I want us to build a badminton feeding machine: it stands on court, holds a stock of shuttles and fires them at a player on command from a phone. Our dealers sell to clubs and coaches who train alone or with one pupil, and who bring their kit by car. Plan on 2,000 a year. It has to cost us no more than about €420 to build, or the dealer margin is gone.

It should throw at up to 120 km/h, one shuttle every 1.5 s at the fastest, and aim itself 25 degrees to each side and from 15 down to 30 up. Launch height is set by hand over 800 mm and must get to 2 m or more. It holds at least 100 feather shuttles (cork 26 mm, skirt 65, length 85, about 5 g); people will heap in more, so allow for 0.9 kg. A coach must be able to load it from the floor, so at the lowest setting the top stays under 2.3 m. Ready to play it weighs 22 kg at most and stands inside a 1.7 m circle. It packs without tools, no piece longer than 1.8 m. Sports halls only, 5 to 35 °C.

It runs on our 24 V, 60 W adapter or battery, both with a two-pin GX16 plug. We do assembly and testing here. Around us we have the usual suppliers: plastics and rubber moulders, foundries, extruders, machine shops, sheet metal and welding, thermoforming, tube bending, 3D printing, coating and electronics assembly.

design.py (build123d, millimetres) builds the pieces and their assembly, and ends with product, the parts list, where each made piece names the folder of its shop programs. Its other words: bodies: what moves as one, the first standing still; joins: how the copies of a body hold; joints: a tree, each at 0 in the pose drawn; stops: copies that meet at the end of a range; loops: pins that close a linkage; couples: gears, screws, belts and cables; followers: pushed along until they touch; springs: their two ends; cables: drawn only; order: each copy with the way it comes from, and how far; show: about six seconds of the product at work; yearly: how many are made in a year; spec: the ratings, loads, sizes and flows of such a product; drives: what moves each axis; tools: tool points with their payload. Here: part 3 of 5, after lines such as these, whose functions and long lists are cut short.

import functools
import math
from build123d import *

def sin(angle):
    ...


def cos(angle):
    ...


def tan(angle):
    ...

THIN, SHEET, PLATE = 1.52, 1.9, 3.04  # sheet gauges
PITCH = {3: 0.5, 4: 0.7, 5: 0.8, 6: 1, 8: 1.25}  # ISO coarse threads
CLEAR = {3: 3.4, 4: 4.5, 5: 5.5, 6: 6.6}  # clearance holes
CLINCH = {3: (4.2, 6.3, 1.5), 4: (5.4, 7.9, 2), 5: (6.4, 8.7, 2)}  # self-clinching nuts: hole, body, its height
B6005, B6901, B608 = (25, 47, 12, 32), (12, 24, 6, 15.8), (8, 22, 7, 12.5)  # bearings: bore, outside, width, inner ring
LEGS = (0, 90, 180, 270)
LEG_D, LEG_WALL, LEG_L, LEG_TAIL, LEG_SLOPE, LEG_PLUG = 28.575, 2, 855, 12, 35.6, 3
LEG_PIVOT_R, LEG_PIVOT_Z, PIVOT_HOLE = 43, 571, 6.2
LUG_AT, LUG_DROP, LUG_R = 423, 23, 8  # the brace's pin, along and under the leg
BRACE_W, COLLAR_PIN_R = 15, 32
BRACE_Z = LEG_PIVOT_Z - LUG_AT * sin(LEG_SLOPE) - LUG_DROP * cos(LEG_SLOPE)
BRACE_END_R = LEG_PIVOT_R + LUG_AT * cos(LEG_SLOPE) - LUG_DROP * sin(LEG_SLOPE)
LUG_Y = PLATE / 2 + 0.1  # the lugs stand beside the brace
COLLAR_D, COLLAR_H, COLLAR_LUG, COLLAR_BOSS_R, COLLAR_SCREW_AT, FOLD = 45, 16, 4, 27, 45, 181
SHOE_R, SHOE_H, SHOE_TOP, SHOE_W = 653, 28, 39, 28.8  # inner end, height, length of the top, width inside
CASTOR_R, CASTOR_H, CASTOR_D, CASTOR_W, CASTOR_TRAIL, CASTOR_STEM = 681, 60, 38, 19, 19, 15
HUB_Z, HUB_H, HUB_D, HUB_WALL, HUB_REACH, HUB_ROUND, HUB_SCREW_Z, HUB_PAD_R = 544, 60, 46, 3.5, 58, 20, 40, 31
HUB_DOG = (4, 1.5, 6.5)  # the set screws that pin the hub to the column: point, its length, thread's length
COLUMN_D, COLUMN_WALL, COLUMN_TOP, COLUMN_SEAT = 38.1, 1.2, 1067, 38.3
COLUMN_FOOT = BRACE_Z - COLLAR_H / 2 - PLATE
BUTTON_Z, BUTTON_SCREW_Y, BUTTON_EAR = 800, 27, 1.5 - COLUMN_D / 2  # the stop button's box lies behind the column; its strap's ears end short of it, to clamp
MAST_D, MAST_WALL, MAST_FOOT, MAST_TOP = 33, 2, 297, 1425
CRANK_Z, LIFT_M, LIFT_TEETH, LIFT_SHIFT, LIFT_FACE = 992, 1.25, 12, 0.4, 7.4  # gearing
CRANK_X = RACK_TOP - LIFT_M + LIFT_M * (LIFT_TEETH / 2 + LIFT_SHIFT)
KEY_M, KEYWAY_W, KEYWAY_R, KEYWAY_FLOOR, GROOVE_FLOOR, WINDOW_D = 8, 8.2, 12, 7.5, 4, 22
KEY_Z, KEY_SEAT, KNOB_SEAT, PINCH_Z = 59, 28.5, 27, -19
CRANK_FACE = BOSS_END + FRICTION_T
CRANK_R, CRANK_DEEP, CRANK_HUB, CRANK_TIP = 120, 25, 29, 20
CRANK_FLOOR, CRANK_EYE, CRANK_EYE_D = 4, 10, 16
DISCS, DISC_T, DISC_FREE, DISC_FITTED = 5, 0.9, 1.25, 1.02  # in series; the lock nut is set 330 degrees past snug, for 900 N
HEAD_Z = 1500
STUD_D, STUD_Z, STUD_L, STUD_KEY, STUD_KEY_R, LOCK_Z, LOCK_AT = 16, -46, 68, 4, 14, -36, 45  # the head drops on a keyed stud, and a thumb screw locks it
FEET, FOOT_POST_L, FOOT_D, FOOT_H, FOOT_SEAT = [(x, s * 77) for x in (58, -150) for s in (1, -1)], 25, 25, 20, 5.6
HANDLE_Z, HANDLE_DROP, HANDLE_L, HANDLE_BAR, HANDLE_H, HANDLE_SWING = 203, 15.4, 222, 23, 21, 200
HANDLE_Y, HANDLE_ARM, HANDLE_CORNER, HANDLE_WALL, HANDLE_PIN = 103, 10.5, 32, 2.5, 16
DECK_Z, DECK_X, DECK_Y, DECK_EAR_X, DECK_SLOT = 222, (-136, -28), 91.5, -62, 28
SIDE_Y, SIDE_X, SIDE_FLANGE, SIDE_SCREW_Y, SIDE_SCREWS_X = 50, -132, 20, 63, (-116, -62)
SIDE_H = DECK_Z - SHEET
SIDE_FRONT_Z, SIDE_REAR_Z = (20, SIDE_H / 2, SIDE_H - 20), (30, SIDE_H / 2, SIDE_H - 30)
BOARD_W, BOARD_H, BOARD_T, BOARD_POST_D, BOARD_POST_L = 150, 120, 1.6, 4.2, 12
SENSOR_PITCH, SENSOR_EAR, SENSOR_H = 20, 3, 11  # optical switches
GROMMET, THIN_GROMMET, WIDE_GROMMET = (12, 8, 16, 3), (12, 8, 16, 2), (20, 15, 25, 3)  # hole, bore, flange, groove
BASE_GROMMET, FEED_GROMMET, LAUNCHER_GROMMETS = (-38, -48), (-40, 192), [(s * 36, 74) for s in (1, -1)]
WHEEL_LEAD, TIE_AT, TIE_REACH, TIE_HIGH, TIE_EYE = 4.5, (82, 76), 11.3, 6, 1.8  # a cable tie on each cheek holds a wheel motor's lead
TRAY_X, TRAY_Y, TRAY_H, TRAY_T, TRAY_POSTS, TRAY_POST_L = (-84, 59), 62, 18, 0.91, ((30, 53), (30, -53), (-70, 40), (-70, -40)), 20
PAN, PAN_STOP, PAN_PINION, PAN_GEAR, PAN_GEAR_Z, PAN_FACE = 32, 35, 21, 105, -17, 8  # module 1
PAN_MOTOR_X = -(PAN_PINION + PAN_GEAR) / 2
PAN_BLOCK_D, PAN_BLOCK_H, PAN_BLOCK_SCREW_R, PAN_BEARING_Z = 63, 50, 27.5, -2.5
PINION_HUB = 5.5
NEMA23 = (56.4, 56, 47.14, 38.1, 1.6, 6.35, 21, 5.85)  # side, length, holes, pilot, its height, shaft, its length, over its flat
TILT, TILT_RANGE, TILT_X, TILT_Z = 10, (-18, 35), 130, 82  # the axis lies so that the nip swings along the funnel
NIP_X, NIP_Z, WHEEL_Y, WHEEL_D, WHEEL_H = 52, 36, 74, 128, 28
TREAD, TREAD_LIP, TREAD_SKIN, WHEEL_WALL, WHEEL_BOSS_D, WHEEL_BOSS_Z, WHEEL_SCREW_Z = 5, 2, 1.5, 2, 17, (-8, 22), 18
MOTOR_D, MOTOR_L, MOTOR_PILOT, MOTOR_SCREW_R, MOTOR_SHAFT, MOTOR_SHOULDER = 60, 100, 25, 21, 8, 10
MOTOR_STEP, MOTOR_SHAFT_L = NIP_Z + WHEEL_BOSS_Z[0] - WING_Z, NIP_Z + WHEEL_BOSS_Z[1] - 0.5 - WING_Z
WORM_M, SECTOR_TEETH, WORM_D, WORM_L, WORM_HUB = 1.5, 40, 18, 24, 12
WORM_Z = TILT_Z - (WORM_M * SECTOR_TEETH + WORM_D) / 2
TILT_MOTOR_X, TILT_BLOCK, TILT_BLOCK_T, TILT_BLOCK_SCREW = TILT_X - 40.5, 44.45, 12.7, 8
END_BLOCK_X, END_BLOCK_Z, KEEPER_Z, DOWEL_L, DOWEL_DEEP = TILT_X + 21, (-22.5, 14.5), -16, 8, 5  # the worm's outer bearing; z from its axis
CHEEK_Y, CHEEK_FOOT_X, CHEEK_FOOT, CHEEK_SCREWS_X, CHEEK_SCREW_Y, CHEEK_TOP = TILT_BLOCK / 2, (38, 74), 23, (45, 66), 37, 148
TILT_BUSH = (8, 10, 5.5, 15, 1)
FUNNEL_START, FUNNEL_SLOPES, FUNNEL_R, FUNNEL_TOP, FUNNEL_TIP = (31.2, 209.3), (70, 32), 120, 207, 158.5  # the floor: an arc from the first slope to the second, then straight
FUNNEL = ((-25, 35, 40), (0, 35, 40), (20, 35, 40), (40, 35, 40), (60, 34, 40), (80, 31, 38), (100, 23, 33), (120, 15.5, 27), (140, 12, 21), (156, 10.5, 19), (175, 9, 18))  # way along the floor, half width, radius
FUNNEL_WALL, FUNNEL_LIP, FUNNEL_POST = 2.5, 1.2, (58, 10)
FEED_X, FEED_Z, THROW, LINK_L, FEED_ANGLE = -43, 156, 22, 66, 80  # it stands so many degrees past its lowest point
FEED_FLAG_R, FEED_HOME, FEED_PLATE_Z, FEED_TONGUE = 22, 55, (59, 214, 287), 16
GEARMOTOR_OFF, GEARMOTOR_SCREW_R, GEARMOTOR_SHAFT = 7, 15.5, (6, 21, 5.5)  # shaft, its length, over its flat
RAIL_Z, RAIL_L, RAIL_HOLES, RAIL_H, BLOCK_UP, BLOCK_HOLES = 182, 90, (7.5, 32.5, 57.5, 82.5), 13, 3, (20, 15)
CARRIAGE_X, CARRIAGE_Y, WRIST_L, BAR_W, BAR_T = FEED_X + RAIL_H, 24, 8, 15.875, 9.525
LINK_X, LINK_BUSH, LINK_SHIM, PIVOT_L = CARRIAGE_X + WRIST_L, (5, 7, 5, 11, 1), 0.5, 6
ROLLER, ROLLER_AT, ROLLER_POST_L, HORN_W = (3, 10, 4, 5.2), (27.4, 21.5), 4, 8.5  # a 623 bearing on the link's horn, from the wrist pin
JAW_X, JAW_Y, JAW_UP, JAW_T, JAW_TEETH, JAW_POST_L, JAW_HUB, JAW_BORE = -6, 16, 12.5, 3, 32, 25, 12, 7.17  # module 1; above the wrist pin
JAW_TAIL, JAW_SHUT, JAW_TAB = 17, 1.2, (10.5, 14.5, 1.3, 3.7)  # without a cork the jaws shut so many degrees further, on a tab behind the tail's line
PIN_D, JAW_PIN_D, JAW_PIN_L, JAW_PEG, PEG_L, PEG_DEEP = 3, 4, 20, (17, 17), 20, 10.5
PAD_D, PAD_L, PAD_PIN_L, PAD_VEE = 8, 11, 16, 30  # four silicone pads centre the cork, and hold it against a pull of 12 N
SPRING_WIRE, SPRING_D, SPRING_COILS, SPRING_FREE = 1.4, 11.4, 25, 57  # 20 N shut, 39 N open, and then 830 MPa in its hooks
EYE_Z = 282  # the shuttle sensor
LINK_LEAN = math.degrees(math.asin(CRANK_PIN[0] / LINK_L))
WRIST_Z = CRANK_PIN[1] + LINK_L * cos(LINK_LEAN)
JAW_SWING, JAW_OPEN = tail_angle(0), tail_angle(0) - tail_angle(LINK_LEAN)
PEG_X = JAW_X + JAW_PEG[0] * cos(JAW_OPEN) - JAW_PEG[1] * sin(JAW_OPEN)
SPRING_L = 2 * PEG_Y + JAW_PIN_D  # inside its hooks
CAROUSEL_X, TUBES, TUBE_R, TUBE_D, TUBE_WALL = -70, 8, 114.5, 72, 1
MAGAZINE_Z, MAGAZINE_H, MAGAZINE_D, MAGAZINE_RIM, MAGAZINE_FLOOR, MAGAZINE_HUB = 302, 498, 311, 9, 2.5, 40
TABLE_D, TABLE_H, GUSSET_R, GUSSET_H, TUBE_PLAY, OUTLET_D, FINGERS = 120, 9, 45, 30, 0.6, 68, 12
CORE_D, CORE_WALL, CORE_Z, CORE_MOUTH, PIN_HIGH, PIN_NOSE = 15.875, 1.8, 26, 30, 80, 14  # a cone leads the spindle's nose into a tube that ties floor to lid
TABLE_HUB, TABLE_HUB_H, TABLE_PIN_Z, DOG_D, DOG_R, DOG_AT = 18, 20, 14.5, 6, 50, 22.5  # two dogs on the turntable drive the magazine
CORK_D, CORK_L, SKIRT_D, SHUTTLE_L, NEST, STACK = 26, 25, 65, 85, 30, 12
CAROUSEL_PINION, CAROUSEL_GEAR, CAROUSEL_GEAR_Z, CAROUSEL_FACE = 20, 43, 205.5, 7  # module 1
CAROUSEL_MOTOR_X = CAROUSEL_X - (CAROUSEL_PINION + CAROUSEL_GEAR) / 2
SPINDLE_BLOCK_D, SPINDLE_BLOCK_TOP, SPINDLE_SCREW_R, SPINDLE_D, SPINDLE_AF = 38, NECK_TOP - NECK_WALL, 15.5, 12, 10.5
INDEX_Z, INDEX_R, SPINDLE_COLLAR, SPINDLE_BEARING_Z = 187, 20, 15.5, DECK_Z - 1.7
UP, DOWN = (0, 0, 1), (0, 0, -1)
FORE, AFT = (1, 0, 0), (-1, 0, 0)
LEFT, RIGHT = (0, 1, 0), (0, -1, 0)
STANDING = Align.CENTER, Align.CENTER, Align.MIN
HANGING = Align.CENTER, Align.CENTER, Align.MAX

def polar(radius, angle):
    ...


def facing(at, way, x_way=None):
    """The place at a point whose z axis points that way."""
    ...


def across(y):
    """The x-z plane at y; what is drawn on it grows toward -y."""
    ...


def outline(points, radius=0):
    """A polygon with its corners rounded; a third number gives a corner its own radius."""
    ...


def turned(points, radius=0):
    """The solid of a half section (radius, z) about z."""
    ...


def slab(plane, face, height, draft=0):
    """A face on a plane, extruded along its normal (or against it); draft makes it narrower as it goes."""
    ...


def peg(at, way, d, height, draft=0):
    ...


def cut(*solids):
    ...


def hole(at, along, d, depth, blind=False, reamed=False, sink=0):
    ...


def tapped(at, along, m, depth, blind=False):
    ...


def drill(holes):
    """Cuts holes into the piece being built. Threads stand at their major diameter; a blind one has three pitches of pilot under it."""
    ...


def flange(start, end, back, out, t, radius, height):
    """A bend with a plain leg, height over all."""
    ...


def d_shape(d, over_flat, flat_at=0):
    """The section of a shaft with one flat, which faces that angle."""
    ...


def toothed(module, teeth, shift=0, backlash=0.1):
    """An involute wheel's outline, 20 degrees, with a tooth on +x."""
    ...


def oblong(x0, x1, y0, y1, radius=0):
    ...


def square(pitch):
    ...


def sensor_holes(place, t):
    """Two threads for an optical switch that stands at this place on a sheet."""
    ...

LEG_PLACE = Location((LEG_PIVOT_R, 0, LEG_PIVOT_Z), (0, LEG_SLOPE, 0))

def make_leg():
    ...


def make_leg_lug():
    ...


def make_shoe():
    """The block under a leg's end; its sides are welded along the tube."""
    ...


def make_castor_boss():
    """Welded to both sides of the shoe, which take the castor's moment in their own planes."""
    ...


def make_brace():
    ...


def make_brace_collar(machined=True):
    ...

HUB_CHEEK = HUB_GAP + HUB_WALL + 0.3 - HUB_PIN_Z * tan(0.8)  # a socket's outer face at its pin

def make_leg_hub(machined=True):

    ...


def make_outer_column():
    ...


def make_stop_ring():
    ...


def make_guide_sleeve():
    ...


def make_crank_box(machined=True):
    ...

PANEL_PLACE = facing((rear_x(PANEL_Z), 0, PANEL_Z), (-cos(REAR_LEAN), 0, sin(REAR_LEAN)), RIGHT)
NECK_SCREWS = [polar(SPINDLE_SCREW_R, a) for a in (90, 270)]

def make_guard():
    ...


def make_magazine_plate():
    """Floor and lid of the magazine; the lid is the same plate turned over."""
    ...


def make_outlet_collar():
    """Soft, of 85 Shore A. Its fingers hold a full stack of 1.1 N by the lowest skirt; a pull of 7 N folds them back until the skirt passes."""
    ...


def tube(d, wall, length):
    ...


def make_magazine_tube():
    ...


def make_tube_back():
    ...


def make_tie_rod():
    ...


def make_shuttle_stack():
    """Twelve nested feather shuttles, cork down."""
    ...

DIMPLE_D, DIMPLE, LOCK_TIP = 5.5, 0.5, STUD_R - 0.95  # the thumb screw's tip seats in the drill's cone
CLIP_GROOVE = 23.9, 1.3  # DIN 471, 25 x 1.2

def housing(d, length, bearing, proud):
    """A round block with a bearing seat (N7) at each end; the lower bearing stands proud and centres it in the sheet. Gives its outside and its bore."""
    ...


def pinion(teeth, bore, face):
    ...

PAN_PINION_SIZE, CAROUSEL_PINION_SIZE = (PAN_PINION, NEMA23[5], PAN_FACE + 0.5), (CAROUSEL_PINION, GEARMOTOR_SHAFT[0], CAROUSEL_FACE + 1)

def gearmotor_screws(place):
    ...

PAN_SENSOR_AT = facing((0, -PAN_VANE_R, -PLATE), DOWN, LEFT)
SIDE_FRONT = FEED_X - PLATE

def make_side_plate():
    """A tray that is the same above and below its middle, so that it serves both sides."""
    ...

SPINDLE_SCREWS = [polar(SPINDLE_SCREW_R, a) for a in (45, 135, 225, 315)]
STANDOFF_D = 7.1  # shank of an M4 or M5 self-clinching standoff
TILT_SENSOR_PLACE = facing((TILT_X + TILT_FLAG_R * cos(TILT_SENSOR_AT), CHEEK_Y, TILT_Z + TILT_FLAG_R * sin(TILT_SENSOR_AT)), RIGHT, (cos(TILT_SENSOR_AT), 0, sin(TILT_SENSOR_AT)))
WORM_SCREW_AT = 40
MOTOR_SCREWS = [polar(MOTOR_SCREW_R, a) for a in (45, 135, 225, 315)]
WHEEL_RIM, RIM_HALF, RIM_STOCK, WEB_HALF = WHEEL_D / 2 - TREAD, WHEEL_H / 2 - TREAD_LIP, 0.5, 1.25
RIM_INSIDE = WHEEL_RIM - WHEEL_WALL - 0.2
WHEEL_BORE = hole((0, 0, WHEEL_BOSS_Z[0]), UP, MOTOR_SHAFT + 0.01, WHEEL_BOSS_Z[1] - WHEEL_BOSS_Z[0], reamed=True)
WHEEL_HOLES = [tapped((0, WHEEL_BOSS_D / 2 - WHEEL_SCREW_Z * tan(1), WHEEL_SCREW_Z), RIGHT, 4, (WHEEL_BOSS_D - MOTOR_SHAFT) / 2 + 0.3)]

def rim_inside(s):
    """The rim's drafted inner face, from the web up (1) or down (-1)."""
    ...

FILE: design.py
def make_wheel_hub(machined=True, plugged=False):
    """Rim and bore are turned in one chucking."""
    boss, (low, high) = WHEEL_BOSS_D / 2, WHEEL_BOSS_Z
    cast = WHEEL_RIM + RIM_STOCK
    rim = [(WHEEL_RIM, -RIM_HALF), (WHEEL_RIM, RIM_HALF)] if machined else [(cast - 0.25, -RIM_HALF), (cast, 0), (cast - 0.25, RIM_HALF)]
    with BuildPart() as hub:
        add(turned([(0, low), (boss + low * tan(1), low), (boss, -WEB_HALF, 1.5), *rim_inside(-1), *rim, *rim_inside(1)[::-1], (boss, WEB_HALF, 1.5), (boss - high * tan(1), high), (0, high)]))
        cut(*(peg((*polar(35, 60 * k), -WEB_HALF), UP, 28, 2 * WEB_HALF, 2) for k in range(6)))
        if machined:
            drill([WHEEL_BORE] if plugged else [WHEEL_BORE, *WHEEL_HOLES])
        else:
            cut(peg((0, 0, low), UP, MOTOR_SHAFT - 0.8, high - low, 1.2))
    return hub.part


def make_tread():
    """It wraps the rim on both sides down to the web, so it can't leave it."""
    def lip(s):
        return [(WHEEL_D / 2, s * WHEEL_H / 2, 2), (RIM_INSIDE - TREAD_SKIN + 0.4, s * WHEEL_H / 2, 1), (RIM_INSIDE - TREAD_SKIN, s * WEB_HALF), *rim_inside(s), (WHEEL_RIM, s * RIM_HALF)]

    with BuildPart() as tread:
        add(turned(lip(1) + lip(-1)[::-1]))
    return tread.part


def funnel_plane(way):
    """The plane square to the floor so far along it; its y points away from the floor."""
    steep, flat = FUNNEL_SLOPES
    bent = min(max(way, 0), math.radians(steep - flat) * FUNNEL_R)
    slope = steep - math.degrees(bent / FUNNEL_R)
    x = FUNNEL_START[0] + FUNNEL_R * (sin(steep) - sin(slope)) + (way - bent) * cos(slope)
    z = FUNNEL_START[1] - FUNNEL_R * (cos(slope) - cos(steep)) - (way - bent) * sin(slope)
    return Plane((x, 0, z), x_dir=LEFT, z_dir=(cos(slope), 0, -sin(slope)))


def trough(top, bottom):
    """The funnel's sections lofted, from so far above its floor to so far below."""
    sections = []
    for way, half, radius in FUNNEL:
        edge, out = radius - math.sqrt(radius**2 - half**2), half + FUNNEL_LIP
        upper = [Edge.make_three_point_arc((-half, edge + top), (0, top), (half, edge + top))]
        lower = [Edge.make_three_point_arc((out, edge - bottom), (0, -bottom), (-out, edge - bottom))]
        sides = [[(s * half, edge + top), (s * out, edge + top), (s * out, edge - bottom)][::s] for s in (1, -1)]
        right, left = ([Edge.make_line(a, b) for a, b in zip(side, side[1:])] for side in sides)
        sections.append(funnel_plane(way) * Wire(upper + right + lower + left))
    return Solid.make_loft(sections)


def make_funnel():
    """Its steep mouth kicks the cork ahead, and the skirt trails between its sides; nowhere is it flatter than the cork's angle of friction."""
    with BuildPart() as funnel:
        for s in (1, -1):
            add(peg((FUNNEL_POST[0], s * FUNNEL_POST[1], CHEEK_TOP), UP, 5.8, 24, -0.6))
            cut(peg((FUNNEL_POST[0], s * FUNNEL_POST[1], CHEEK_TOP), UP, 2.4, 24, 0.55))
        cut(trough(25, 1))
        add(trough(0, FUNNEL_WALL))
        split(bisect_by=Plane.XY.offset(FUNNEL_TOP), keep=Keep.BOTTOM)
        split(bisect_by=Plane.YZ.offset(FUNNEL_TIP), keep=Keep.BOTTOM)
    return funnel.part


# ---------------------------------------------------------------- Feed

FEED_MOTOR_AT = facing((SIDE_FRONT, 0, FEED_Z), FORE, LEFT)
FEED_SENSOR_AT = facing((FEED_X, -FEED_FLAG_R * sin(FEED_HOME), FEED_Z + FEED_FLAG_R * cos(FEED_HOME)), FORE, (0, -sin(FEED_HOME), cos(FEED_HOME)))
INDEX_SENSOR_AT = facing((SIDE_FRONT, 0, INDEX_Z + THIN / 2), AFT, UP)
EYE_AT = facing((FEED_X, 0, EYE_Z), FORE, LEFT)
FEED_PLATE_SCREWS = [(s * SIDE_SCREW_Y, z) for s in (1, -1) for z in SIDE_FRONT_Z[1:]]
FEED_PLATE_HOLES = [*(tapped((FEED_X, 0, RAIL_Z + z), AFT, 3, PLATE) for z in RAIL_HOLES), *(h for at in (FEED_SENSOR_AT, INDEX_SENSOR_AT, EYE_AT) for h in sensor_holes(at, PLATE))]


def make_feed_plate():
    low, shoulder, top = FEED_PLATE_Z
    wide, (_, lower, upper) = SIDE_Y + SIDE_FLANGE, SIDE_FRONT_Z
    half = [(SIDE_Y + 1, low), (SIDE_Y + 1, lower - 20), (wide, lower - 8), (wide, lower + 8), (SIDE_Y - 2, lower + 20), (SIDE_Y - 2, upper - 20), (wide, upper - 8),
            (wide, shoulder), (FEED_TONGUE, shoulder), (FEED_TONGUE, top)]
    with BuildPart() as plate:
        with BuildSketch(Plane.YZ.offset(SIDE_FRONT)):
            add(outline(half + [(-y, z) for y, z in half[::-1]], 3))
            with Locations((0, FEED_Z)):
                Circle(6.15, mode=Mode.SUBTRACT)  # the gearmotor's boss
            with Locations(*(at[1:] for at in gearmotor_screws(FEED_MOTOR_AT))):
                Circle(CLEAR[3] / 2, mode=Mode.SUBTRACT)
            with Locations(*FEED_PLATE_SCREWS):
                Circle(CLEAR[4] / 2, mode=Mode.SUBTRACT)
            with Locations(FEED_GROMMET):
                Circle(GROMMET[0] / 2, mode=Mode.SUBTRACT)
            with Locations(*LAUNCHER_GROMMETS):
                Circle(WIDE_GROMMET[0] / 2, mode=Mode.SUBTRACT)
        extrude(amount=PLATE)
        drill(FEED_PLATE_HOLES)
    return plate.part


FEED_CRANK_SPAN = -FEED_FLAG_R - 5, THROW + 7
FEED_CRANK_HOLES = [hole((0, 0, BAR_T), DOWN, GEARMOTOR_SHAFT[0] + 0.02, BAR_T, reamed=True), hole((-FEED_FLAG_R, 0, BAR_T), DOWN, PIN_D - 0.02, BAR_T, reamed=True),
                    tapped((THROW, 0, BAR_T), DOWN, 4, BAR_T), tapped((0, BAR_W / 2, BAR_T / 2 - 1), RIGHT, 4, (BAR_W - GEARMOTOR_SHAFT[0]) / 2 + 0.5)]


def make_feed_crank():
    with BuildPart() as crank:
        add(slab(Plane.XY, oblong(*FEED_CRANK_SPAN, -BAR_W / 2, BAR_W / 2), BAR_T))
        drill(FEED_CRANK_HOLES)
    return crank.part


LINK_EYES, LINK_BACK = [(0, 0), (0, -LINK_L)], (PIVOT_L + LINK_SHIM + LINK_BUSH[2]) / 2 - LINK_BUSH[4] - PLATE  # its back face, from the pins' shoulders
LINK_HOLES = [*(hole((*at, PLATE), DOWN, LINK_BUSH[1], PLATE, reamed=True) for at in LINK_EYES), hole((*ROLLER_AT, PLATE), DOWN, BOARD_POST_D, PLATE)]


def make_link():
    """From the wrist pin down to the crank. Its horn reaches round the left jaw's tail; as it leans on the way up, its roller presses the jaws open."""
    (x, y), r = ROLLER_AT, ROLLER[1] / 2
    inner = x - 2
    with BuildPart() as link:
        with BuildSketch():
            with Locations((0, -LINK_L / 2)):
                SlotCenterToCenter(LINK_L, 13, rotation=90)
            add(outline([(0, 3.5), (inner, 3.5, 2), (inner, y + r - 0.7), (inner + HORN_W, y + r - 0.7, 4), (inner + HORN_W, -4, 6), (0, -18)]))
            with Locations(ROLLER_AT):
                Circle(r)
        extrude(amount=PLATE)
        drill(LINK_HOLES)
    return link.part


POST_END, SHELF_Z = JAW_UP - 0.1, JAW_UP - 0.1 + JAW_POST_L - SHEET
JAW_H, JAW_PIVOT_X = SHELF_Z - 0.1 - JAW_UP, JAW_X - CARRIAGE_X
BLOCK_SCREWS = [(s * BLOCK_HOLES[0] / 2, BLOCK_UP + t * BLOCK_HOLES[1] / 2) for s in (1, -1) for t in (1, -1)]
CARRIAGE_HOLES = [hole((0, 0, 0), FORE, STANDOFF_D, SHEET), *(hole((JAW_PIVOT_X, s * JAW_Y, SHELF_Z + SHEET), DOWN, STANDOFF_D, SHEET) for s in (1, -1))]


def make_carriage():
    """An angle on the rail's block, with the wrist pin at its origin. The jaws turn on two posts under its shelf, whose window stops them."""
    reach, top, (near, far, face, back) = 2 * SHEET, SHELF_Z + SHEET, JAW_TAB
    window = [(Pos(JAW_PIVOT_X, JAW_Y) * Rot(0, 0, angle) * Pos(-u, -v)).position for angle, v, ends in (
        (-JAW_SWING - JAW_SHUT, face, (near - 1.5, far + 1.5)), (JAW_SWING + 5, back, (far + 1.5, near - 1.5))) for u in ends]
    with BuildPart() as carriage:
        with BuildSketch(Plane.YZ):
            add(outline([(-CARRIAGE_Y, top - reach), (-CARRIAGE_Y, JAW_UP, 3), (-14, -9, 3), (14, -9, 3), (CARRIAGE_Y, JAW_UP, 3), (CARRIAGE_Y, top - reach)]))
            with Locations(*BLOCK_SCREWS):
                Circle(CLEAR[3] / 2, mode=Mode.SUBTRACT)
        extrude(amount=SHEET)
        flange((0, -CARRIAGE_Y, top), (0, CARRIAGE_Y, top), DOWN, FORE, SHEET, SHEET, JAW_PIVOT_X + 8)
        cut(slab(Plane.XY.offset(SHELF_Z), outline([(p.X, p.Y) for p in window], 0.6), SHEET))
        drill(CARRIAGE_HOLES)
    return carriage.part


def make_jaw_strap():
    """It holds the jaws on their posts, and the posts apart against the spring."""
    with BuildPart() as strap:
        with BuildSketch():
            SlotCenterToCenter(2 * JAW_Y, 10, rotation=90)
            with Locations((0, JAW_Y), (0, -JAW_Y)):
                Circle(2.1, mode=Mode.SUBTRACT)
        extrude(amount=THIN)
    return strap.part


JAW_REACH, JAW_EDGE, JAW_PIN_SEAT = CAROUSEL_X + TUBE_R - JAW_X, JAW_PEG[1] + 4.5, JAW_PIN_D - 0.06
TAIL = Location((0, 0, 0), (0, 0, -JAW_SWING))

def jaw_holes(s):
    """They are cored small and reamed: for the pivot, the spring's post and, on the left, the roller's pin."""
    pin = [hole((*polar(-JAW_TAIL, -JAW_SWING), 0), UP, JAW_PIN_SEAT, JAW_H - 1, reamed=True)] * (s > 0)
    return [hole((0, 0, 0), UP, JAW_BORE, JAW_H, reamed=True), hole((JAW_PEG[0], s * JAW_PEG[1], 0), UP, JAW_PIN_SEAT, PEG_DEEP, reamed=True), *pin]


def jaw_pads(s):
    return [(JAW_REACH + t * (CORK_D + PAD_D) / 2 * sin(PAD_VEE), s * ((CORK_D + PAD_D) / 2 * cos(PAD_VEE) - JAW_Y)) for t in (1, -1)]


def jaw_tail():
    """A blade from the hub backs the roller's pin over its whole length, so that the roller presses at the middle of the hub."""
    (near, far, face, back), boss = JAW_TAB, JAW_PIN_D + 3.6
    with BuildPart() as tail:
        add(peg((-JAW_TAIL, 0, 0), UP, boss, JAW_H - 1, 0.55))
        cut(slab(Plane.XY.offset(JAW_T + 1), oblong(-JAW_TAIL - boss, 0, 0.6, boss), JAW_H, -0.55))
        add(slab(Plane.XY, oblong(-JAW_TAIL, 0, -back - 0.3, boss / 2 - 0.3), JAW_T))
        add(slab(Plane.XY.offset(JAW_T), oblong(1.5 - JAW_TAIL, -3, -back - 0.2, 0.2 - face), JAW_H - JAW_T - 1, 0.5))
        add(slab(Plane.XY.offset(JAW_H - 1), oblong(-far, -near, -back, -face), SHEET + 1.1))
    return TAIL * tail.part


def jaw(s, machined):
    """The left (1) or right (-1) jaw about its pivot, shut on a cork; their gear teeth are half a pitch apart."""
    post, tip = (JAW_PEG[0], s * JAW_PEG[1]), jaw_pads(s)[0][0] + 4
    arm = outline([(0, -s * 4.7), (tip, -s * 4.7, 3), (tip, s * 2.6, 3), (JAW_REACH - 12, s * 4.5, 20), (post[0] + 6, s * JAW_EDGE, 4), (post[0] - 5, s * JAW_EDGE, 4), (-5, s * 5)])
    with BuildPart() as part:
        with BuildSketch():
            add(Rot(0, 0, 0 if s > 0 else 180 / JAW_TEETH) * toothed(1, JAW_TEETH, backlash=0.15))
            add(outline([(0, 0), *(polar(30, -s * (gap + (s > 0) / 2) * 360 / JAW_TEETH) for gap in (5, 13))]), mode=Mode.INTERSECT)
            Circle(JAW_HUB / 2 + 2.5)
            add(arm)
            with Locations((JAW_REACH, -s * JAW_Y)):
                Circle(CORK_D / 2 + 0.4, mode=Mode.SUBTRACT)
        extrude(amount=JAW_T)
        add([peg((0, 0, JAW_T), UP, JAW_HUB, JAW_H - JAW_T, 0.55), peg((*post, JAW_T), UP, 8.5, PEG_DEEP - JAW_T, 1), *(peg((*at, 0), DOWN, 6.6, PAD_PIN_L - PAD_L - JAW_T, 2) for at in jaw_pads(s))])
        add(slab(Plane.XY.offset(JAW_T), oblong(JAW_HUB / 2 - 1, JAW_REACH - 14, -1, 1), 5, 2))
        if s > 0:
            add(jaw_tail())
        cut(*(peg((*at, JAW_T), DOWN, PIN_D - 0.05, PAD_PIN_L - PAD_L) for at in jaw_pads(s)))
        if machined:
            drill(jaw_holes(s))
        else:
            cut(*(peg(h["at"], UP, h["d"] - 0.2, h["depth"], 0.55) for h in jaw_holes(s)))
    return part.part


def make_left_jaw(machined=True):
    return jaw(1, machined)


def make_right_jaw(machined=True):
    return jaw(-1, machined)


def make_jaw_spring():
    return tube(SPRING_D, SPRING_WIRE, SPRING_L)


# ---------------------------------------------------------------- Carousel drive, about its axis and at the head's heights

SPINDLE_BLOCK_H, TABLE_Z, SPINDLE_TOP = SPINDLE_BLOCK_TOP - DECK_Z, MAGAZINE_Z - TABLE_H, MAGAZINE_Z + PIN_HIGH
SPINDLE_BLOCK = housing(SPINDLE_BLOCK_D, SPINDLE_BLOCK_H, B6901, DECK_Z - SPINDLE_BEARING_Z)
SPINDLE_BLOCK_HOLES = [*(tapped((*at, 0), UP, 3, 8, blind=True) for at in SPINDLE_SCREWS), *(tapped((*at, SPINDLE_BLOCK_H), DOWN, 3, 8, blind=True) for at in NECK_SCREWS)]


def make_spindle_block():
    with BuildPart() as block:
        add(turned(SPINDLE_BLOCK[0] + SPINDLE_BLOCK[1][::-1]))
        drill(SPINDLE_BLOCK_HOLES)
    return block.part


SPACER_D, SPACER_BORE, SPACER_L = SPINDLE_COLLAR, 12.5, SPINDLE_BLOCK_TOP - SPINDLE_BEARING_Z - 2 * B6901[2]


def make_bearing_spacer():
    """It stands between the inner rings, so that the spindle's screw doesn't load the balls."""
    return tube(SPACER_D, (SPACER_D - SPACER_BORE) / 2, SPACER_L)


SPINDLE_R, SPINDLE_FOOT = SPINDLE_D / 2 - 0.005, INDEX_Z + 0.3  # g6
SPINDLE = [(SPINDLE_R - 0.4, SPINDLE_FOOT), (SPINDLE_R, SPINDLE_FOOT + 0.4), (SPINDLE_R, SPINDLE_BLOCK_TOP), (SPINDLE_COLLAR / 2, SPINDLE_BLOCK_TOP),
           (SPINDLE_COLLAR / 2, TABLE_Z), (SPINDLE_R, TABLE_Z), (SPINDLE_R, SPINDLE_TOP - PIN_NOSE), (3, SPINDLE_TOP)]
SPINDLE_FLAT_L = SPINDLE_BEARING_Z + 0.4 - SPINDLE_FOOT
SPINDLE_HOLE = tapped((0, 0, SPINDLE_FOOT), UP, 4, 11, blind=True)
SPINDLE_PIN_HOLE = hole((SPINDLE_R, 0, TABLE_Z + TABLE_PIN_Z), AFT, PIN_D, 2 * SPINDLE_R)


def make_spindle():
    with BuildPart() as spindle:
        add(turned([(0, SPINDLE_FOOT), *SPINDLE, (0, SPINDLE_TOP)]))
        cut(slab(Plane.XY.offset(SPINDLE_FOOT), oblong(SPINDLE_AF - SPINDLE_R, 10, -6, 6), SPINDLE_FLAT_L))
        drill([SPINDLE_HOLE, SPINDLE_PIN_HOLE])
    return spindle.part


GEAR_FOOT, GEAR_BORE = INDEX_Z + THIN, (SPINDLE_D + 0.04, SPINDLE_AF + 0.04)


def make_carousel_gear(machined=True):
    low, web, hub = GEAR_FOOT, CAROUSEL_GEAR_Z + 2.6, SPINDLE_COLLAR / 2
    with BuildPart() as gear:
        add(slab(Plane.XY.offset(CAROUSEL_GEAR_Z), toothed(1, CAROUSEL_GEAR, backlash=0.15), CAROUSEL_FACE))
        cut(peg((0, 0, web), UP, CAROUSEL_GEAR - 7.4, CAROUSEL_FACE, -1))
        add(turned([(0, low), (hub + 0.2, low), (hub + 0.4, CAROUSEL_GEAR_Z), (hub + 0.4, web), (hub, SPINDLE_BEARING_Z), (0, SPINDLE_BEARING_Z)]))
        if machined:
            cut(slab(Plane.XY.offset(low), d_shape(*GEAR_BORE), SPINDLE_BEARING_Z - low))
        else:
            cut(slab(Plane.XY.offset(low), d_shape(SPINDLE_D - 0.1, SPINDLE_AF - 0.1), SPINDLE_BEARING_Z - low, 0.55))
    return gear.part


def make_carousel_pinion():
    return pinion(*CAROUSEL_PINION_SIZE)


def make_index_disc():
    """A notch for each tube."""
    with BuildPart() as disc:
        with BuildSketch():
            Circle(INDEX_R)
            with PolarLocations(INDEX_R, TUBES):
                Rectangle(14, 2, mode=Mode.SUBTRACT)
            add(d_shape(SPINDLE_D + 0.1, SPINDLE_AF + 0.1), mode=Mode.SUBTRACT)
        extrude(amount=THIN)
    return disc.part


# ---------------------------------------------------------------- Standard parts

HEADS = {  # head diameter, its height, key
    "ISO4762": {3: (5.5, 3, 2.5), 4: (7, 4, 3), 5: (8.5, 5, 4), 6: (10, 6, 5)},
    "ISO7380": {3: (5.7, 1.65, 2), 4: (7.6, 2.2, 2.5), 5: (9.5, 2.75, 3), 6: (10.5, 3.3, 4), 8: (14, 4.4, 5)},
    "ISO10642": {3: (6.72, 1.86, 2), 4: (8.96, 2.48, 2.5)},
    "ISO4026": {3: (3, 0, 1.5), 4: (4, 0, 2), 6: (6, 0, 3)}}
NUTS = {3: (5.5, 2.4, 1.6), 4: (7, 3.2, 1.8), 6: (10, 5.2, 1.8), 8: (13, 6.8, 2.4)}  # across flats, height, nylon collar
SHOULDERS = {5: (4, 7, 3, 1.2, 9, 4, 2.5), 6: (5, 9.5, 3.86, 2.4, 10, 4.5, 3), 8: (6, 11, 4.58, 2.6, 13, 5.5, 4)}  # thread, its length, neck, its length, head, its height, key
POST_FLATS = {3: 5.5, 5: 8}


def hexagon(z, flats, height):
    return slab(Plane.XY.offset(z), outline([polar(flats / 2 / cos(30), 60 * k) for k in range(6)]), height)


def make_screw(standard, m, length):
    (d, high, key), tip = HEADS[standard][m], 0.6 * PITCH[m]
    shank = [(0, -length), (m / 2 - tip, -length), (m / 2, tip - length)]
    head, top = {
        "ISO4762": ([(m / 2, 0), (d / 2, 0), (d / 2, 0.9 * high), (0.45 * d, high)], high),
        "ISO7380": ([(m / 2, 0), (d / 2, 0), (d / 2, 0.15 * high), (0.41 * d, 0.7 * high, 0.25 * d), (0.62 * key, high)], high),
        "ISO10642": ([(m / 2, -high), (d / 2, 0)], 0),
        "ISO4026": ([(m / 2, 0)], 0)}[standard]
    with BuildPart() as screw:
        add(turned([*shank, *head, (0, top)]))
        cut(hexagon(top, key, -0.6 * key))
    return screw.part


def make_dog_screw(m, size):
    d, point, length = size
    with BuildPart() as screw:
        add(turned([(0, -point), (d / 2 - 0.3, -point), (d / 2, 0.3 - point), (d / 2, 0), (m / 2 - 0.5, 0), (m / 2, 0.5), (m / 2, length), (0, length)]))
        cut(hexagon(length, m / 2, -2))
    return screw.part


def make_tapping_screw(length):
    with BuildPart() as screw:
        add(turned([(0, -length), (0.3, -length), (1.45, 2.3 - length), (1.45, 0), (2.75, 0), (2.75, 2.4, 1.2), (0, 2.4)]))
        with Locations((0, 0, 2.4)), PolarLocations(0, 2, angular_range=180):
            Box(2.8, 0.6, 2.6, mode=Mode.SUBTRACT)
    return screw.part


def make_nut(m, locking=True):
    flats, high, collar = NUTS[m]
    with BuildPart() as nut:
        add(hexagon(0, flats, high))
        if locking:
            add(peg((0, 0, high), UP, 0.94 * flats, collar, 20))
        cut(peg((0, 0, 0), UP, m, high + collar))
    return nut.part


def make_clinch_nut(m):
    shank, d, high = CLINCH[m]
    with BuildPart() as nut:
        add(turned([(m / 2, -0.9), (shank / 2, -0.9), (shank / 2, 0), (d / 2, 0), (d / 2, high), (m / 2, high)]))
    return nut.part


def make_washer(bore, d, t):
    return tube(d, (d - bore) / 2, t)


def make_shoulder_screw(d, length):
    m, thread, neck, neck_l, head, high, key = SHOULDERS[d]
    with BuildPart() as screw:
        add(turned([(0, -thread), (m / 2 - 0.4, -thread), (m / 2, 0.4 - thread), (m / 2, -neck_l), (neck / 2, -neck_l), (neck / 2, 0), (d / 2, 0), (d / 2, length),
                    (head / 2, length), (head / 2, length + high - 0.4), (head / 2 - 0.4, length + high), (0, length + high)]))
        cut(hexagon(length + high, key, -0.8 * key))
    return screw.part


def make_dowel(length, d=PIN_D):
    with BuildPart() as pin:
        Cylinder(d / 2, length, align=STANDING)
        chamfer(pin.edges().filter_by(GeomType.CIRCLE), d / 10)
    return pin.part


def make_headed_pin(d, length):
    with BuildPart() as pin:
        add(turned([(0, -length), (0.4 * d, -length), (d / 2, 0.8 - length), (d / 2, 0), (0.9 * d, 0), (0.9 * d, 0.63 * d, 0.6 * d), (0, 0.63 * d)]))
    return pin.part


def make_spring_pin(length):
    with BuildPart() as pin:
        add(turned([(0.9, 0), (1.2, 0), (1.5, -0.6), (1.5, 0.6 - length), (1.2, -length), (0.9, -length)]))
        cut(slab(Plane.XY, oblong(-0.18, 0.18, -2, 0), -length))
    return pin.part


def make_hexagon_post(m, length):
    """A male-female hexagon standoff."""
    r, root, neck = m / 2, m / 2 - 0.6 * PITCH[m], 1.5 * PITCH[m]
    with BuildPart() as post:
        add([hexagon(0, POST_FLATS[m], length), turned([(0, -2 * m), (root, -2 * m), (r, r - root - 2 * m), (r, -neck), (root, -neck), (root, 0), (0, 0)])])
        cut(peg((0, 0, length), DOWN, m, 2 * m))
    return post.part


def make_foot():
    with BuildPart() as foot:
        add(turned([(2.65, 0), (FOOT_D / 2, 0), (FOOT_D / 2 - 2, FOOT_H, 1.5), (5.5, FOOT_H), (5.5, FOOT_SEAT), (2.65, FOOT_SEAT)]))
    return foot.part


def make_ring(bearing, inner, gap=0.2):
    bore, outside, width, split_d = bearing
    with BuildPart() as ring:
        if inner:
            add(tube(split_d, (split_d - bore) / 2, width))
        else:
            add(turned([(split_d / 2 + gap, 0), (outside / 2, 0, 0.3), (outside / 2, width, 0.3), (split_d / 2 + gap, width)]))
    return ring.part


def make_bush(size):
    bore, d, length, rim, t = size
    with BuildPart() as bush:
        add(turned([(bore / 2, t - length), (d / 2 - 0.4, t - length), (d / 2, t + 0.4 - length), (d / 2, 0), (rim / 2, 0), (rim / 2, t), (bore / 2, t)]))
    return bush.part


def make_circlip():
    inner = CLIP_GROOVE[0] / 2
    with BuildPart() as clip:
        with BuildSketch():
            with Locations((0, 0.6)):
                Circle(inner + 2.4)
            add(oblong(-6.1, 6.1, -inner - 4, -8, 1))
            Circle(inner, mode=Mode.SUBTRACT)
            add(oblong(-2.1, 2.1, -20, 0), mode=Mode.SUBTRACT)
            with Locations((4.1, -inner - 1.8), (-4.1, -inner - 1.8)):
                Circle(1, mode=Mode.SUBTRACT)
        extrude(amount=1.2)
    return clip.part


def make_disc_spring():
    half = DISC_FREE / 2
    with BuildPart() as disc:
        add(turned([(8, -half), (8, DISC_T - half), (4.1, half), (4.1, half - DISC_T)], 0.1))
    return disc.part


def make_star_knob():
    with BuildPart() as knob:
        with BuildSketch(Plane.XY.offset(10)) as star:
            Circle(16)
            with PolarLocations(18, 7):
                Circle(4.8, mode=Mode.SUBTRACT)
            fillet(star.vertices(), 1.9)
        extrude(amount=11)
        with Locations((0, 0, -8)):
            Sphere(29, mode=Mode.INTERSECT)
        Cylinder(6, 10, align=STANDING)
        Cylinder(3.5, 13, align=STANDING, mode=Mode.SUBTRACT)
    return knob.part


def make_knob_stud():
    with BuildPart() as stud:
        add(turned([(0, -12), (2.4, -12), (3, -11.4), (3, 0), (3.5, 0), (3.5, 13), (0, 13)]))
    return stud.part


def make_thumb_screw(length):
    with BuildPart() as screw:
        add(turned([(0, -length), (2, -length), (2.5, 0.5 - length), (2.5, 0), (9.5, 0), (10, 0.5), (10, 3.5), (9.5, 4), (0, 4)]))
        with Locations((0, 0, 2)), PolarLocations(10, 28):
            Box(0.6, 0.6, 4, rotation=(0, 0, 45), mode=Mode.SUBTRACT)
    return screw.part


def make_grommet(size):
    (r, bore, rim), t = (d / 2 for d in size[:3]), size[3]
    with BuildPart() as grommet:
        add(turned([(bore, 2, 0.4), (rim, 2, 0.8), (rim, 0, 0.8), (r, 0), (r, -t), (rim, -t, 0.8), (rim, -t - 2, 0.8), (bore, -t - 2, 0.4)]))
    return grommet.part


def make_cable_tie():
    """Its eye lies on z = 0; the lead runs along x."""
    with BuildPart() as tie:
        with BuildSketch():
            Circle(4.4)
            add(oblong(-3, 3, 0, 5))
            Circle(2.2, mode=Mode.SUBTRACT)
        extrude(amount=TIE_EYE)
        add([slab(Plane.XY, oblong(-4.4, 4.4, 4.4, 9, 1), 6.4), facing((-1.8, TIE_REACH, TIE_HIGH), FORE) * tube(WHEEL_LEAD + 2.4, 1.2, 3.6)])
    return tie.part


def make_leg_plug():
    r = LEG_D / 2 - LEG_WALL + 0.045
    with BuildPart() as plug:
        add(turned([(0, 0), (r - 2, 0), (r - 2, -13), (r - 0.6, -13), (r, -11), (r, 0), (LEG_D / 2, 0), (LEG_D / 2, LEG_PLUG, 2), (0, LEG_PLUG)]))
    return plug.part


# A castor hangs from its seat at z = 0, and its wheel trails toward +x.
CASTOR_AXLE = CASTOR_TRAIL, 0, CASTOR_D / 2 - CASTOR_H


def make_castor_stem():
    with BuildPart() as stem:
        add(turned([(0, CASTOR_STEM), (3.3, CASTOR_STEM), (4, CASTOR_STEM - 0.7), (4, 0), (0, 0)]))
        add(hexagon(0, 14, -5))
        add(turned([(0, -5), (12, -5), (14, -7), (14, -9), (5, -9), (5, -12.2), (9, -12.2), (9, -14), (0, -14)]))
    return stem.part


def make_castor_fork():
    x, _, z = CASTOR_AXLE
    half = CASTOR_W / 2 + 0.5
    with BuildPart() as fork:
        add(turned([(5.05, -9.05), (15, -9.05, 2), (15, -17), (13, -17), (13, -12.15), (5.05, -12.15)]))
        for s in (1, -1):
            add(slab(across(s * half), outline([(-9, -12.5), (9, -12.5), (x + 5, -26, 8), (x + 7, z - 7, 6), (x - 8, z - 7, 6), (-9, -22, 4)]), -s * 2))
        add([peg((x, -half - 3.5, z), LEFT, 6, 2 * half + 7)])
        add(slab(Plane.XY.offset(-16.5), oblong(13.5, 40, -9, 9, 3), 2.5))  # the brake's pedal, released
    return fork.part


def make_castor_wheel():
    half, r = CASTOR_W / 2, CASTOR_D / 2
    with BuildPart() as wheel:
        add(turned([(3.05, -half - 0.4), (6, -half - 0.4), (7, 2 - half), (r - 7, 2 - half), (r - 6, -half), (r, -half, 4), (r, half, 4), (r - 6, half), (r - 7, half - 2), (7, half - 2), (6, half + 0.4), (3.05, half + 0.4)]))
    return wheel.part


# Motors: the face lies on z = 0, the shaft points to +z and has its flat toward +y.

def make_shaft(d, length, over_flat, flat_l):
    with BuildPart() as shaft:
        add(turned([(0, -5.9), (d / 2, -5.9), (d / 2, length - 0.3), (d / 2 - 0.3, length), (0, length)]))
        cut(slab(Plane.XY.offset(length), oblong(-d, d, over_flat - d / 2, d), -flat_l))
    return shaft.part


def make_wheel_shaft():
    with BuildPart() as shaft:
        add([make_shaft(MOTOR_SHAFT, MOTOR_SHAFT_L, MOTOR_SHAFT - 0.5, 15), peg((0, 0, MOTOR_STEP), DOWN, MOTOR_SHOULDER, MOTOR_STEP + 5.9)])
        cut(peg((0, 0, MOTOR_SHAFT_L), DOWN, 4, 10))
    return shaft.part


def make_stepper(size):
    side, length, pitch, pilot, pilot_h, shaft = size[:6]
    large = size == NEMA23
    with BuildPart() as motor:
        Box(side, side, length, align=HANGING)
        chamfer(motor.edges().filter_by(Axis.Z), 3 if large else 4.5)
        Cylinder(pilot / 2, pilot_h, align=STANDING)
        cut(peg((0, 0, pilot_h), DOWN, shaft + 0.2, pilot_h + 6), *(peg((*at, 0), DOWN, 5.1 if large else 3, 5 if large else 4.5) for at in square(pitch)))
        if large:  # room for the screw heads behind its flange
            with PolarLocations(0, 4):
                add(slab(Plane.XY.offset(-5), oblong(pitch / 2 - 4.8, side, pitch / 2 - 4.8, side, 4.8), -length), mode=Mode.SUBTRACT)
        add(slab(across(-side / 2), oblong(-4, 4, 3.5 - length, 7.5 - length), 3))  # the leads' outlet
    return motor.part


def make_gearmotor(gears):
    end = -gears - 30.8
    with BuildPart() as motor:
        with Locations((0, -GEARMOTOR_OFF, 0)):
            add(turned([(0, 0), (18.5, 0), (18.5, -gears), (17.25, -gears), (17.25, end, 2), (5, end), (5, end - 2.5), (0, end - 2.5)]))
            with PolarLocations(GEARMOTOR_SCREW_R, 6, 30):
                Cylinder(1.5, 6, mode=Mode.SUBTRACT)
            with Locations((-11, 0, end), (11, 0, end)):
                Box(0.5, 3, 6, align=HANGING)  # terminals
        Cylinder(6, 6, align=STANDING)
        Cylinder(GEARMOTOR_SHAFT[0] / 2 + 0.03, 12, mode=Mode.SUBTRACT)
    return motor.part


def make_wheel_motor():
    r = MOTOR_D / 2
    with BuildPart() as motor:
        add(turned([(0, 2.5), (MOTOR_PILOT / 2, 2.5), (MOTOR_PILOT / 2, 0), (r, 0), (r, -9), (r - 0.5, -9), (r - 0.5, 14 - MOTOR_L), (r, 14 - MOTOR_L), (r, -MOTOR_L, 2), (0, -MOTOR_L)]))
        cut(peg((0, 0, 2.5), DOWN, MOTOR_SHOULDER + 0.2, 8.5), *(peg((*at, 0), DOWN, 5, 8) for at in MOTOR_SCREWS))
        add(peg((0, 1 - r, 8 - MOTOR_L), RIGHT, 8, 4))  # the leads' grommet
    return motor.part


def rail_section(play):
    half = [(6 + play, -play), (6 + play, 3.6), (5 + play, 4.6), (5 + play, 5.4), (6 + play, 6.4), (6 + play, 8 + play)]
    return outline(half + [(-y, z) for y, z in half[::-1]])


def make_rail():
    with BuildPart() as rail:
        add(slab(Plane.YZ, rail_section(0), RAIL_L))
        with Locations(*((x, 0, 8) for x in RAIL_HOLES)):
            CounterBoreHole(1.75, 3, 4.5)
    return rail.part


def make_rail_block():
    with BuildPart() as block:
        with Locations((0, 0, 3)):
            Box(21.7, 27, RAIL_H - 3, align=STANDING)
            Box(34.7, 26.2, RAIL_H - 3.5, align=STANDING)
        cut(slab(Plane.YZ.offset(-20), rail_section(0.05), 40), *(peg((z - BLOCK_UP, y, RAIL_H), DOWN, 3, 3.5) for y, z in BLOCK_SCREWS))
    return block.part


def make_sensor(slotted):
    with BuildPart() as sensor:
        add([slab(Plane.XY, oblong(-13, 13, -3, 3, 2), SENSOR_EAR), slab(Plane.XY, oblong(-6.5, 6.5, -3, 3), SENSOR_H)])
        cut(*(peg((s * SENSOR_PITCH / 2, 0, 0), UP, 3.2, SENSOR_EAR) for s in (1, -1)))
        if slotted:
            cut(slab(Plane.XY.offset(SENSOR_EAR), oblong(-2.5, 2.5, -3, 3), SENSOR_H))
        else:
            cut(*(peg((s * 3, 0, SENSOR_H), DOWN, 4, 1) for s in (1, -1)))
    return sensor.part


def make_switch_housing():
    with BuildPart() as housing:
        add([slab(Plane.XY, oblong(-15.5, 15.5, -12.5, 12.5, 1), 2.2), slab(Plane.XY, oblong(-14.1, 14.1, -10.85, 10.85), -17)])
        for s in (1, -1):  # snap wedges
            add(slab(across(5), outline([(s * 14.05, -0.9), (s * 14.8, -3.4), (s * 14.05, -11)]), 10))
        cut(slab(Plane.XY.offset(-5.6), oblong(-13.1, 13.1, -10.15, 10.15), 10), peg((0, 10.6, 1.1), RIGHT, 1.3, 21.2))
        with Locations(*((x, y, -17) for x in (0, 10) for y in (5.5, -5.5))):
            Box(0.8, 6.3, 9, align=HANGING)
    return housing.part


def make_rocker():
    with BuildPart() as rocker:
        with BuildSketch(Plane.XZ):
            Circle(12.9)
            add(outline([(0, 1.4), (-13, 3.2), (-13, -2), (13, -2), (13, 3.2)]), mode=Mode.INTERSECT)
        extrude(amount=10, both=True)
        add(peg((0, 10.55, 0), RIGHT, 1.2, 21.1))
    return rocker.part


def make_lamp():
    with BuildPart() as lamp:
        add(turned([(0, -26), (8, -26), (8, 0), (9, 0), (9, 1.3), (8.3, 2), (5.25, 2), (5.25, -2), (0, -2)]))
    return lamp.part


def make_lens():
    with BuildPart() as lens:
        add(turned([(0, -2), (5.25, -2), (5.25, 3.8, 1.7), (0, 3.8)]))
    return lens.part


def make_socket():
    with BuildPart() as socket:
        add(turned([(0, -7.5), (8, -7.5), (8, -2.5), (9.5, -2.5), (9.5, 0), (8, 0), (8, 11.5), (6.6, 11.5), (6.6, 2), (0, 2)]))
        add([peg((s * 3.8, 0, -12), UP, 2, 21.5) for s in (1, -1)])
    return socket.part


def make_button_box():
    """Its back lies on z = 0. Below are the adapter's socket and the outlet of the lead to the head."""
    with BuildPart() as box:
        add([slab(Plane.XY, oblong(-34, 34, -34, 34, 5), 45), peg((14, -33, 24), RIGHT, 16, 12), peg((-14, -33, 24), RIGHT, 10, 9)])
        cut(peg((0, 0, 45), DOWN, 22, 20), *(peg((s * BUTTON_SCREW_Y, 0, 0), UP, 4, 8) for s in (1, -1)))
    return box.part


def make_stop_button():
    with BuildPart() as button:
        add(turned([(0, 26), (11, 26), (11, 45), (14.5, 45), (14.5, 49), (11, 49), (11, 54), (20, 54), (20, 60, 4), (0, 63)]))
    return button.part


def make_panel_nut(flats, high):
    with BuildPart() as nut:
        add(hexagon(0, flats, high))
        cut(peg((0, 0, 0), UP, 16, high))
    return nut.part


# ---------------------------------------------------------------- Where things stand

def on(x, y, z):
    return Location((x, y, z))


def turn(angle):
    return Location((0, 0, 0), (0, 0, angle))


def point(place, x=0, y=0, z=0):
    return list((place * on(x, y, z)).position)


def way(place, x=0, y=0, z=1):
    return list((place * on(x, y, z)).position - place.position)


OVER = Location((0, 0, 0), (180, 0, 0))
LEG_TURNS = [turn(a) for a in LEGS]
BRACE_Y = PLATE / 2
# The legs' lock nuts are run up only to the last 0.2 mm of play: they don't draw the sockets shut.
LEG_PIVOTS, LEG_NUTS = ([place * facing((LEG_PIVOT_R, s * (HUB_CHEEK + 0.1), LEG_PIVOT_Z), (0, s, 0), FORE) for place in LEG_TURNS] for s in (1, -1))
CASTORS = [place * on(CASTOR_R, 0, CASTOR_H) for place in LEG_TURNS]
THUMB = on(0, 0, BRACE_Z) * turn(COLLAR_SCREW_AT) * facing((COLUMN_D / 2 + 10, 0, 0), FORE)
COLUMN = on(0, 0, CRANK_Z)
KNOB = COLUMN * facing((-MAST_D / 2 - 12, 0, KEY_Z), AFT)
CRANK = COLUMN * facing((CRANK_X, 0, 0), RIGHT, AFT)
GRIP = CRANK * on(0, CRANK_R, CRANK_FACE + CRANK_DEEP)
BUTTON = facing((-COLUMN_D / 2, 0, BUTTON_Z), AFT, RIGHT)
BRAKE = CRANK * on(0, 0, CRANK_FACE + CRANK_EYE + 1.6)
HEAD = on(0, 0, HEAD_Z)
HEAD_LOCK = HEAD * turn(LOCK_AT) * facing((LOCK_TIP + 16, 0, LOCK_Z), FORE)
FOOT_POSTS = [HEAD * facing((*at, -PLATE), DOWN) for at in FEET]
PAN_PINION_AT = HEAD * on(PAN_MOTOR_X, 0, PAN_GEAR_Z - PINION_HUB)
TRAY = HEAD * on(0, 0, -PLATE - TRAY_POST_L - TRAY_T)
SIDE_PLATES = [HEAD * on(0, 0, SIDE_H / 2) * side for side in (turn(0), OVER)]
TIES = [HEAD * facing((TIE_AT[0], s * (CHEEK_Y + PLATE), TIE_AT[1]), (0, s, 0), (s, 0, 0)) for s in (1, -1)]
CRADLE = HEAD * Location((TILT_X, 0, TILT_Z), (0, -TILT, 0))
SECTOR = CRADLE * facing((0, 0, 0), RIGHT, FORE)
TILT_MOTOR = HEAD * facing((TILT_MOTOR_X, 0, WORM_Z), FORE, UP)
WORM_AT = TILT_MOTOR * turn(-TILT * SECTOR_TEETH)
TILT_SHAFT = WORM_AT * turn(WORM_SCREW_AT - 90)
END_BLOCK = TILT_MOTOR * on(0, 0, END_BLOCK_X - TILT_MOTOR_X)
KEEPER = END_BLOCK * on(KEEPER_Z, 0, TILT_BLOCK_T)
WINGS = [CRADLE * on(NIP_X, s * WHEEL_Y, 0) * turn(90 - 90 * s) for s in (1, -1)]
FEED_CRANK = HEAD * FEED_MOTOR_AT * turn(FEED_ANGLE - 90)
FEED_BAR = FEED_CRANK * on(0, 0, LINK_X - BAR_T - SIDE_FRONT)
RAIL = HEAD * facing((FEED_X, 0, RAIL_Z), FORE, UP)
CARRIAGE = HEAD * on(CARRIAGE_X, 0, WRIST_Z)
WRIST = CARRIAGE * facing((WRIST_L, 0, 0), FORE, LEFT)
LINK = WRIST * on(0, 0, LINK_BACK) * turn(LINK_LEAN)
ROLLER_PLACE = LINK * on(*ROLLER_AT, PLATE - ROLLER_POST_L) * OVER
LINK_PINS = FEED_BAR * on(THROW, 0, BAR_T), WRIST
JAWS = [HEAD * on(JAW_X, s * JAW_Y, WRIST_Z + JAW_UP) * turn(s * JAW_OPEN) for s in (1, -1)]
JAW_PADS = [place * on(*at, JAW_T) for place, s in zip(JAWS, (1, -1)) for at in jaw_pads(s)]
SPRING_AT = HEAD * facing((PEG_X, -SPRING_L / 2, WRIST_Z + JAW_UP + PEG_DEEP - PEG_L + SPRING_WIRE / 2), LEFT)
CAROUSEL = HEAD * on(CAROUSEL_X, 0, 0)
CAROUSEL_PINION_AT = HEAD * on(CAROUSEL_MOTOR_X, 0, CAROUSEL_GEAR_Z - PINION_HUB - 0.5)
MAGAZINE = CAROUSEL * on(0, 0, MAGAZINE_Z)
STATIONS = [MAGAZINE * turn(k * 360 / TUBES) * on(TUBE_R, 0, 0) for k in range(TUBES)]
LID = MAGAZINE * on(0, 0, MAGAZINE_H) * OVER
HANDLE = HEAD * Location((0, 0, HANDLE_Z), (0, -HANDLE_DROP, 0))
PANEL = HEAD * PANEL_PLACE * on(0, 0, THIN)
SENSORS = [HEAD * place for place in (PAN_SENSOR_AT, TILT_SENSOR_PLACE, FEED_SENSOR_AT, INDEX_SENSOR_AT, EYE_AT)]

if __name__ == "__main__":
    leg, leg_lug, shoe, castor_boss, brace, leg_plug = make_leg(), make_leg_lug(), make_shoe(), make_castor_boss(), make_brace(), make_leg_plug()
    castor_stem, castor_fork, castor_wheel = make_castor_stem(), make_castor_fork(), make_castor_wheel()
    side_plate, wheel_hub, tread, guard, wheel_motor = make_side_plate(), make_wheel_hub(), make_tread(), make_guard(), make_wheel_motor()
    magazine_plate, magazine_tube, outlet_collar, tie_rod, shuttle_stack = make_magazine_plate(), make_magazine_tube(), make_outlet_collar(), make_tie_rod(), make_shuttle_stack()
    m3x5, m3x6, m3x8, m3x10, m3x12 = (make_screw("ISO7380", 3, length) for length in (5, 6, 8, 10, 12))
    m4x8, m4x10, m5x8, m5x16, m6x16 = (make_screw("ISO7380", *size) for size in ((4, 8), (4, 10), (5, 8), (5, 16), (6, 16)))
    cap3x6, cap3x16, cap4x6, cap5x10 = (make_screw("ISO4762", *size) for size in ((3, 6), (3, 16), (4, 6), (5, 10)))
    sunk3, sunk4 = make_screw("ISO10642", 3, 12), make_screw("ISO10642", 4, 12)
    grub3, grub4, grub6 = (make_screw("ISO4026", *size) for size in ((3, 4), (4, 5), (6, 8)))
    nut3, lock_nut3, nut4, nut6 = make_nut(3, locking=False), make_nut(3), make_nut(4), make_nut(6)
    clinch3, clinch4, clinch5 = (make_clinch_nut(m) for m in CLINCH)
    washer3, washer4, washer6, penny_washer, cable_tie = make_washer(3.2, 7, 0.5), make_washer(4.3, 9, 0.8), make_washer(6.4, 12, 1.6), make_washer(4.3, 16, 1.2), make_cable_tie()
    leg_pivot, funnel_screw, spring_post = make_screw("ISO4762", 6, 50), make_tapping_screw(13), make_headed_pin(JAW_PIN_D, PEG_L)

    pivot, handle_pivot, slot_sensor = make_shoulder_screw(5, PIVOT_L), make_shoulder_screw(6, HANDLE_PIN), make_sensor(True)
    disc_spring, tilt_bush, handle_nut = make_disc_spring(), make_bush(TILT_BUSH), make_washer(5, STANDOFF_D, 8)
    pan_inner, pan_outer, spindle_inner, spindle_outer = (make_ring(size, inner) for size in (B6005, B6901) for inner in (True, False))
    wheel_shaft, gear_shaft = make_wheel_shaft(), make_shaft(*GEARMOTOR_SHAFT, 12)
    tray_post, board_post, tube_back = make_hexagon_post(3, TRAY_POST_L), make_washer(3, BOARD_POST_D, BOARD_POST_L), make_tube_back()
    pan_bearings = [HEAD * on(0, 0, z) for z in (PAN_BEARING_Z, PAN_BLOCK_H - B6005[2])]
    spindle_bearings = [CAROUSEL * on(0, 0, z) for z in (SPINDLE_BEARING_Z, SPINDLE_BLOCK_TOP - B6901[2])]
    brace_pins = [place * on(r, 0, BRACE_Z) for r in (COLLAR_PIN_R, BRACE_END_R) for place in LEG_TURNS]
    lug_faces = [LUG_Y + t for t in (COLLAR_LUG, PLATE) for _ in LEG_TURNS]

    assembly = Compound(children=[
        COLUMN * make_outer_column(),  # Outer column-1
        on(0, 0, COLUMN_FOOT) * make_stop_ring(),  # Stop ring-1
        on(0, 0, BRACE_Z) * make_brace_collar(),  # Brace collar-1
        THUMB * make_thumb_screw(10),  # Collar screw-1
        on(0, 0, HUB_Z) * make_leg_hub(),  # Leg hub-1
        *[turn(a + 45) * facing((COLUMN_D / 2, 0, HUB_Z + HUB_SCREW_Z), FORE) * make_dog_screw(6, HUB_DOG) for a in LEGS],  # Hub screw
        *[place * LEG_PLACE * leg for place in LEG_TURNS],  # Leg
        *[place * LEG_PLACE * facing((LUG_AT, LUG_Y + PLATE, -LUG_DROP), RIGHT, FORE) * leg_lug for place in LEG_TURNS],  # Leg lug
        *[place * on(SHOE_R, 0, CASTOR_H) * shoe for place in LEG_TURNS],  # Shoe
        *[place * castor_boss for place in CASTORS],  # Castor boss
        *[place * LEG_PLACE * facing((LEG_L - LEG_PLUG, 0, 0), FORE) * leg_plug for place in LEG_TURNS],  # Leg plug
        *[place * leg_pivot for place in LEG_PIVOTS],  # Leg pivot
        *[place * washer6 for place in LEG_NUTS],  # Leg washer
        *[place * on(0, 0, 1.6) * nut6 for place in LEG_NUTS],  # Leg nut
        *[place * facing((COLLAR_PIN_R, BRACE_Y, BRACE_Z), RIGHT, FORE) * brace for place in LEG_TURNS],  # Brace
        *[place * facing((0, y, 0), LEFT) * m6x16 for place, y in zip(brace_pins, lug_faces)],  # Brace bolt
        *[place * facing((0, -BRACE_Y - 0.05, 0), RIGHT, UP) * nut6 for place in brace_pins],  # Brace nut
        *[place * castor_stem for place in CASTORS],  # Castor stem
        *[place * castor_fork for place in CASTORS],  # Castor fork
        *[place * facing(CASTOR_AXLE, LEFT) * castor_wheel for place in CASTORS],  # Castor wheel

        COLUMN * make_guide_sleeve(),  # Guide sleeve-1
        COLUMN * make_crank_box(),  # Crank box-1
        COLUMN * facing((0, KEY_SEAT, KEY_Z), LEFT) * make_screw("ISO7380", KEY_M, 16),  # Key screw-1
        COLUMN * facing((0, COLUMN_D / 2 + 8, PINCH_Z), LEFT) * grub6,  # Box screw-1
        KNOB * make_star_knob(),  # Lock knob-1
        KNOB * make_knob_stud(),  # Lock knob stud-1
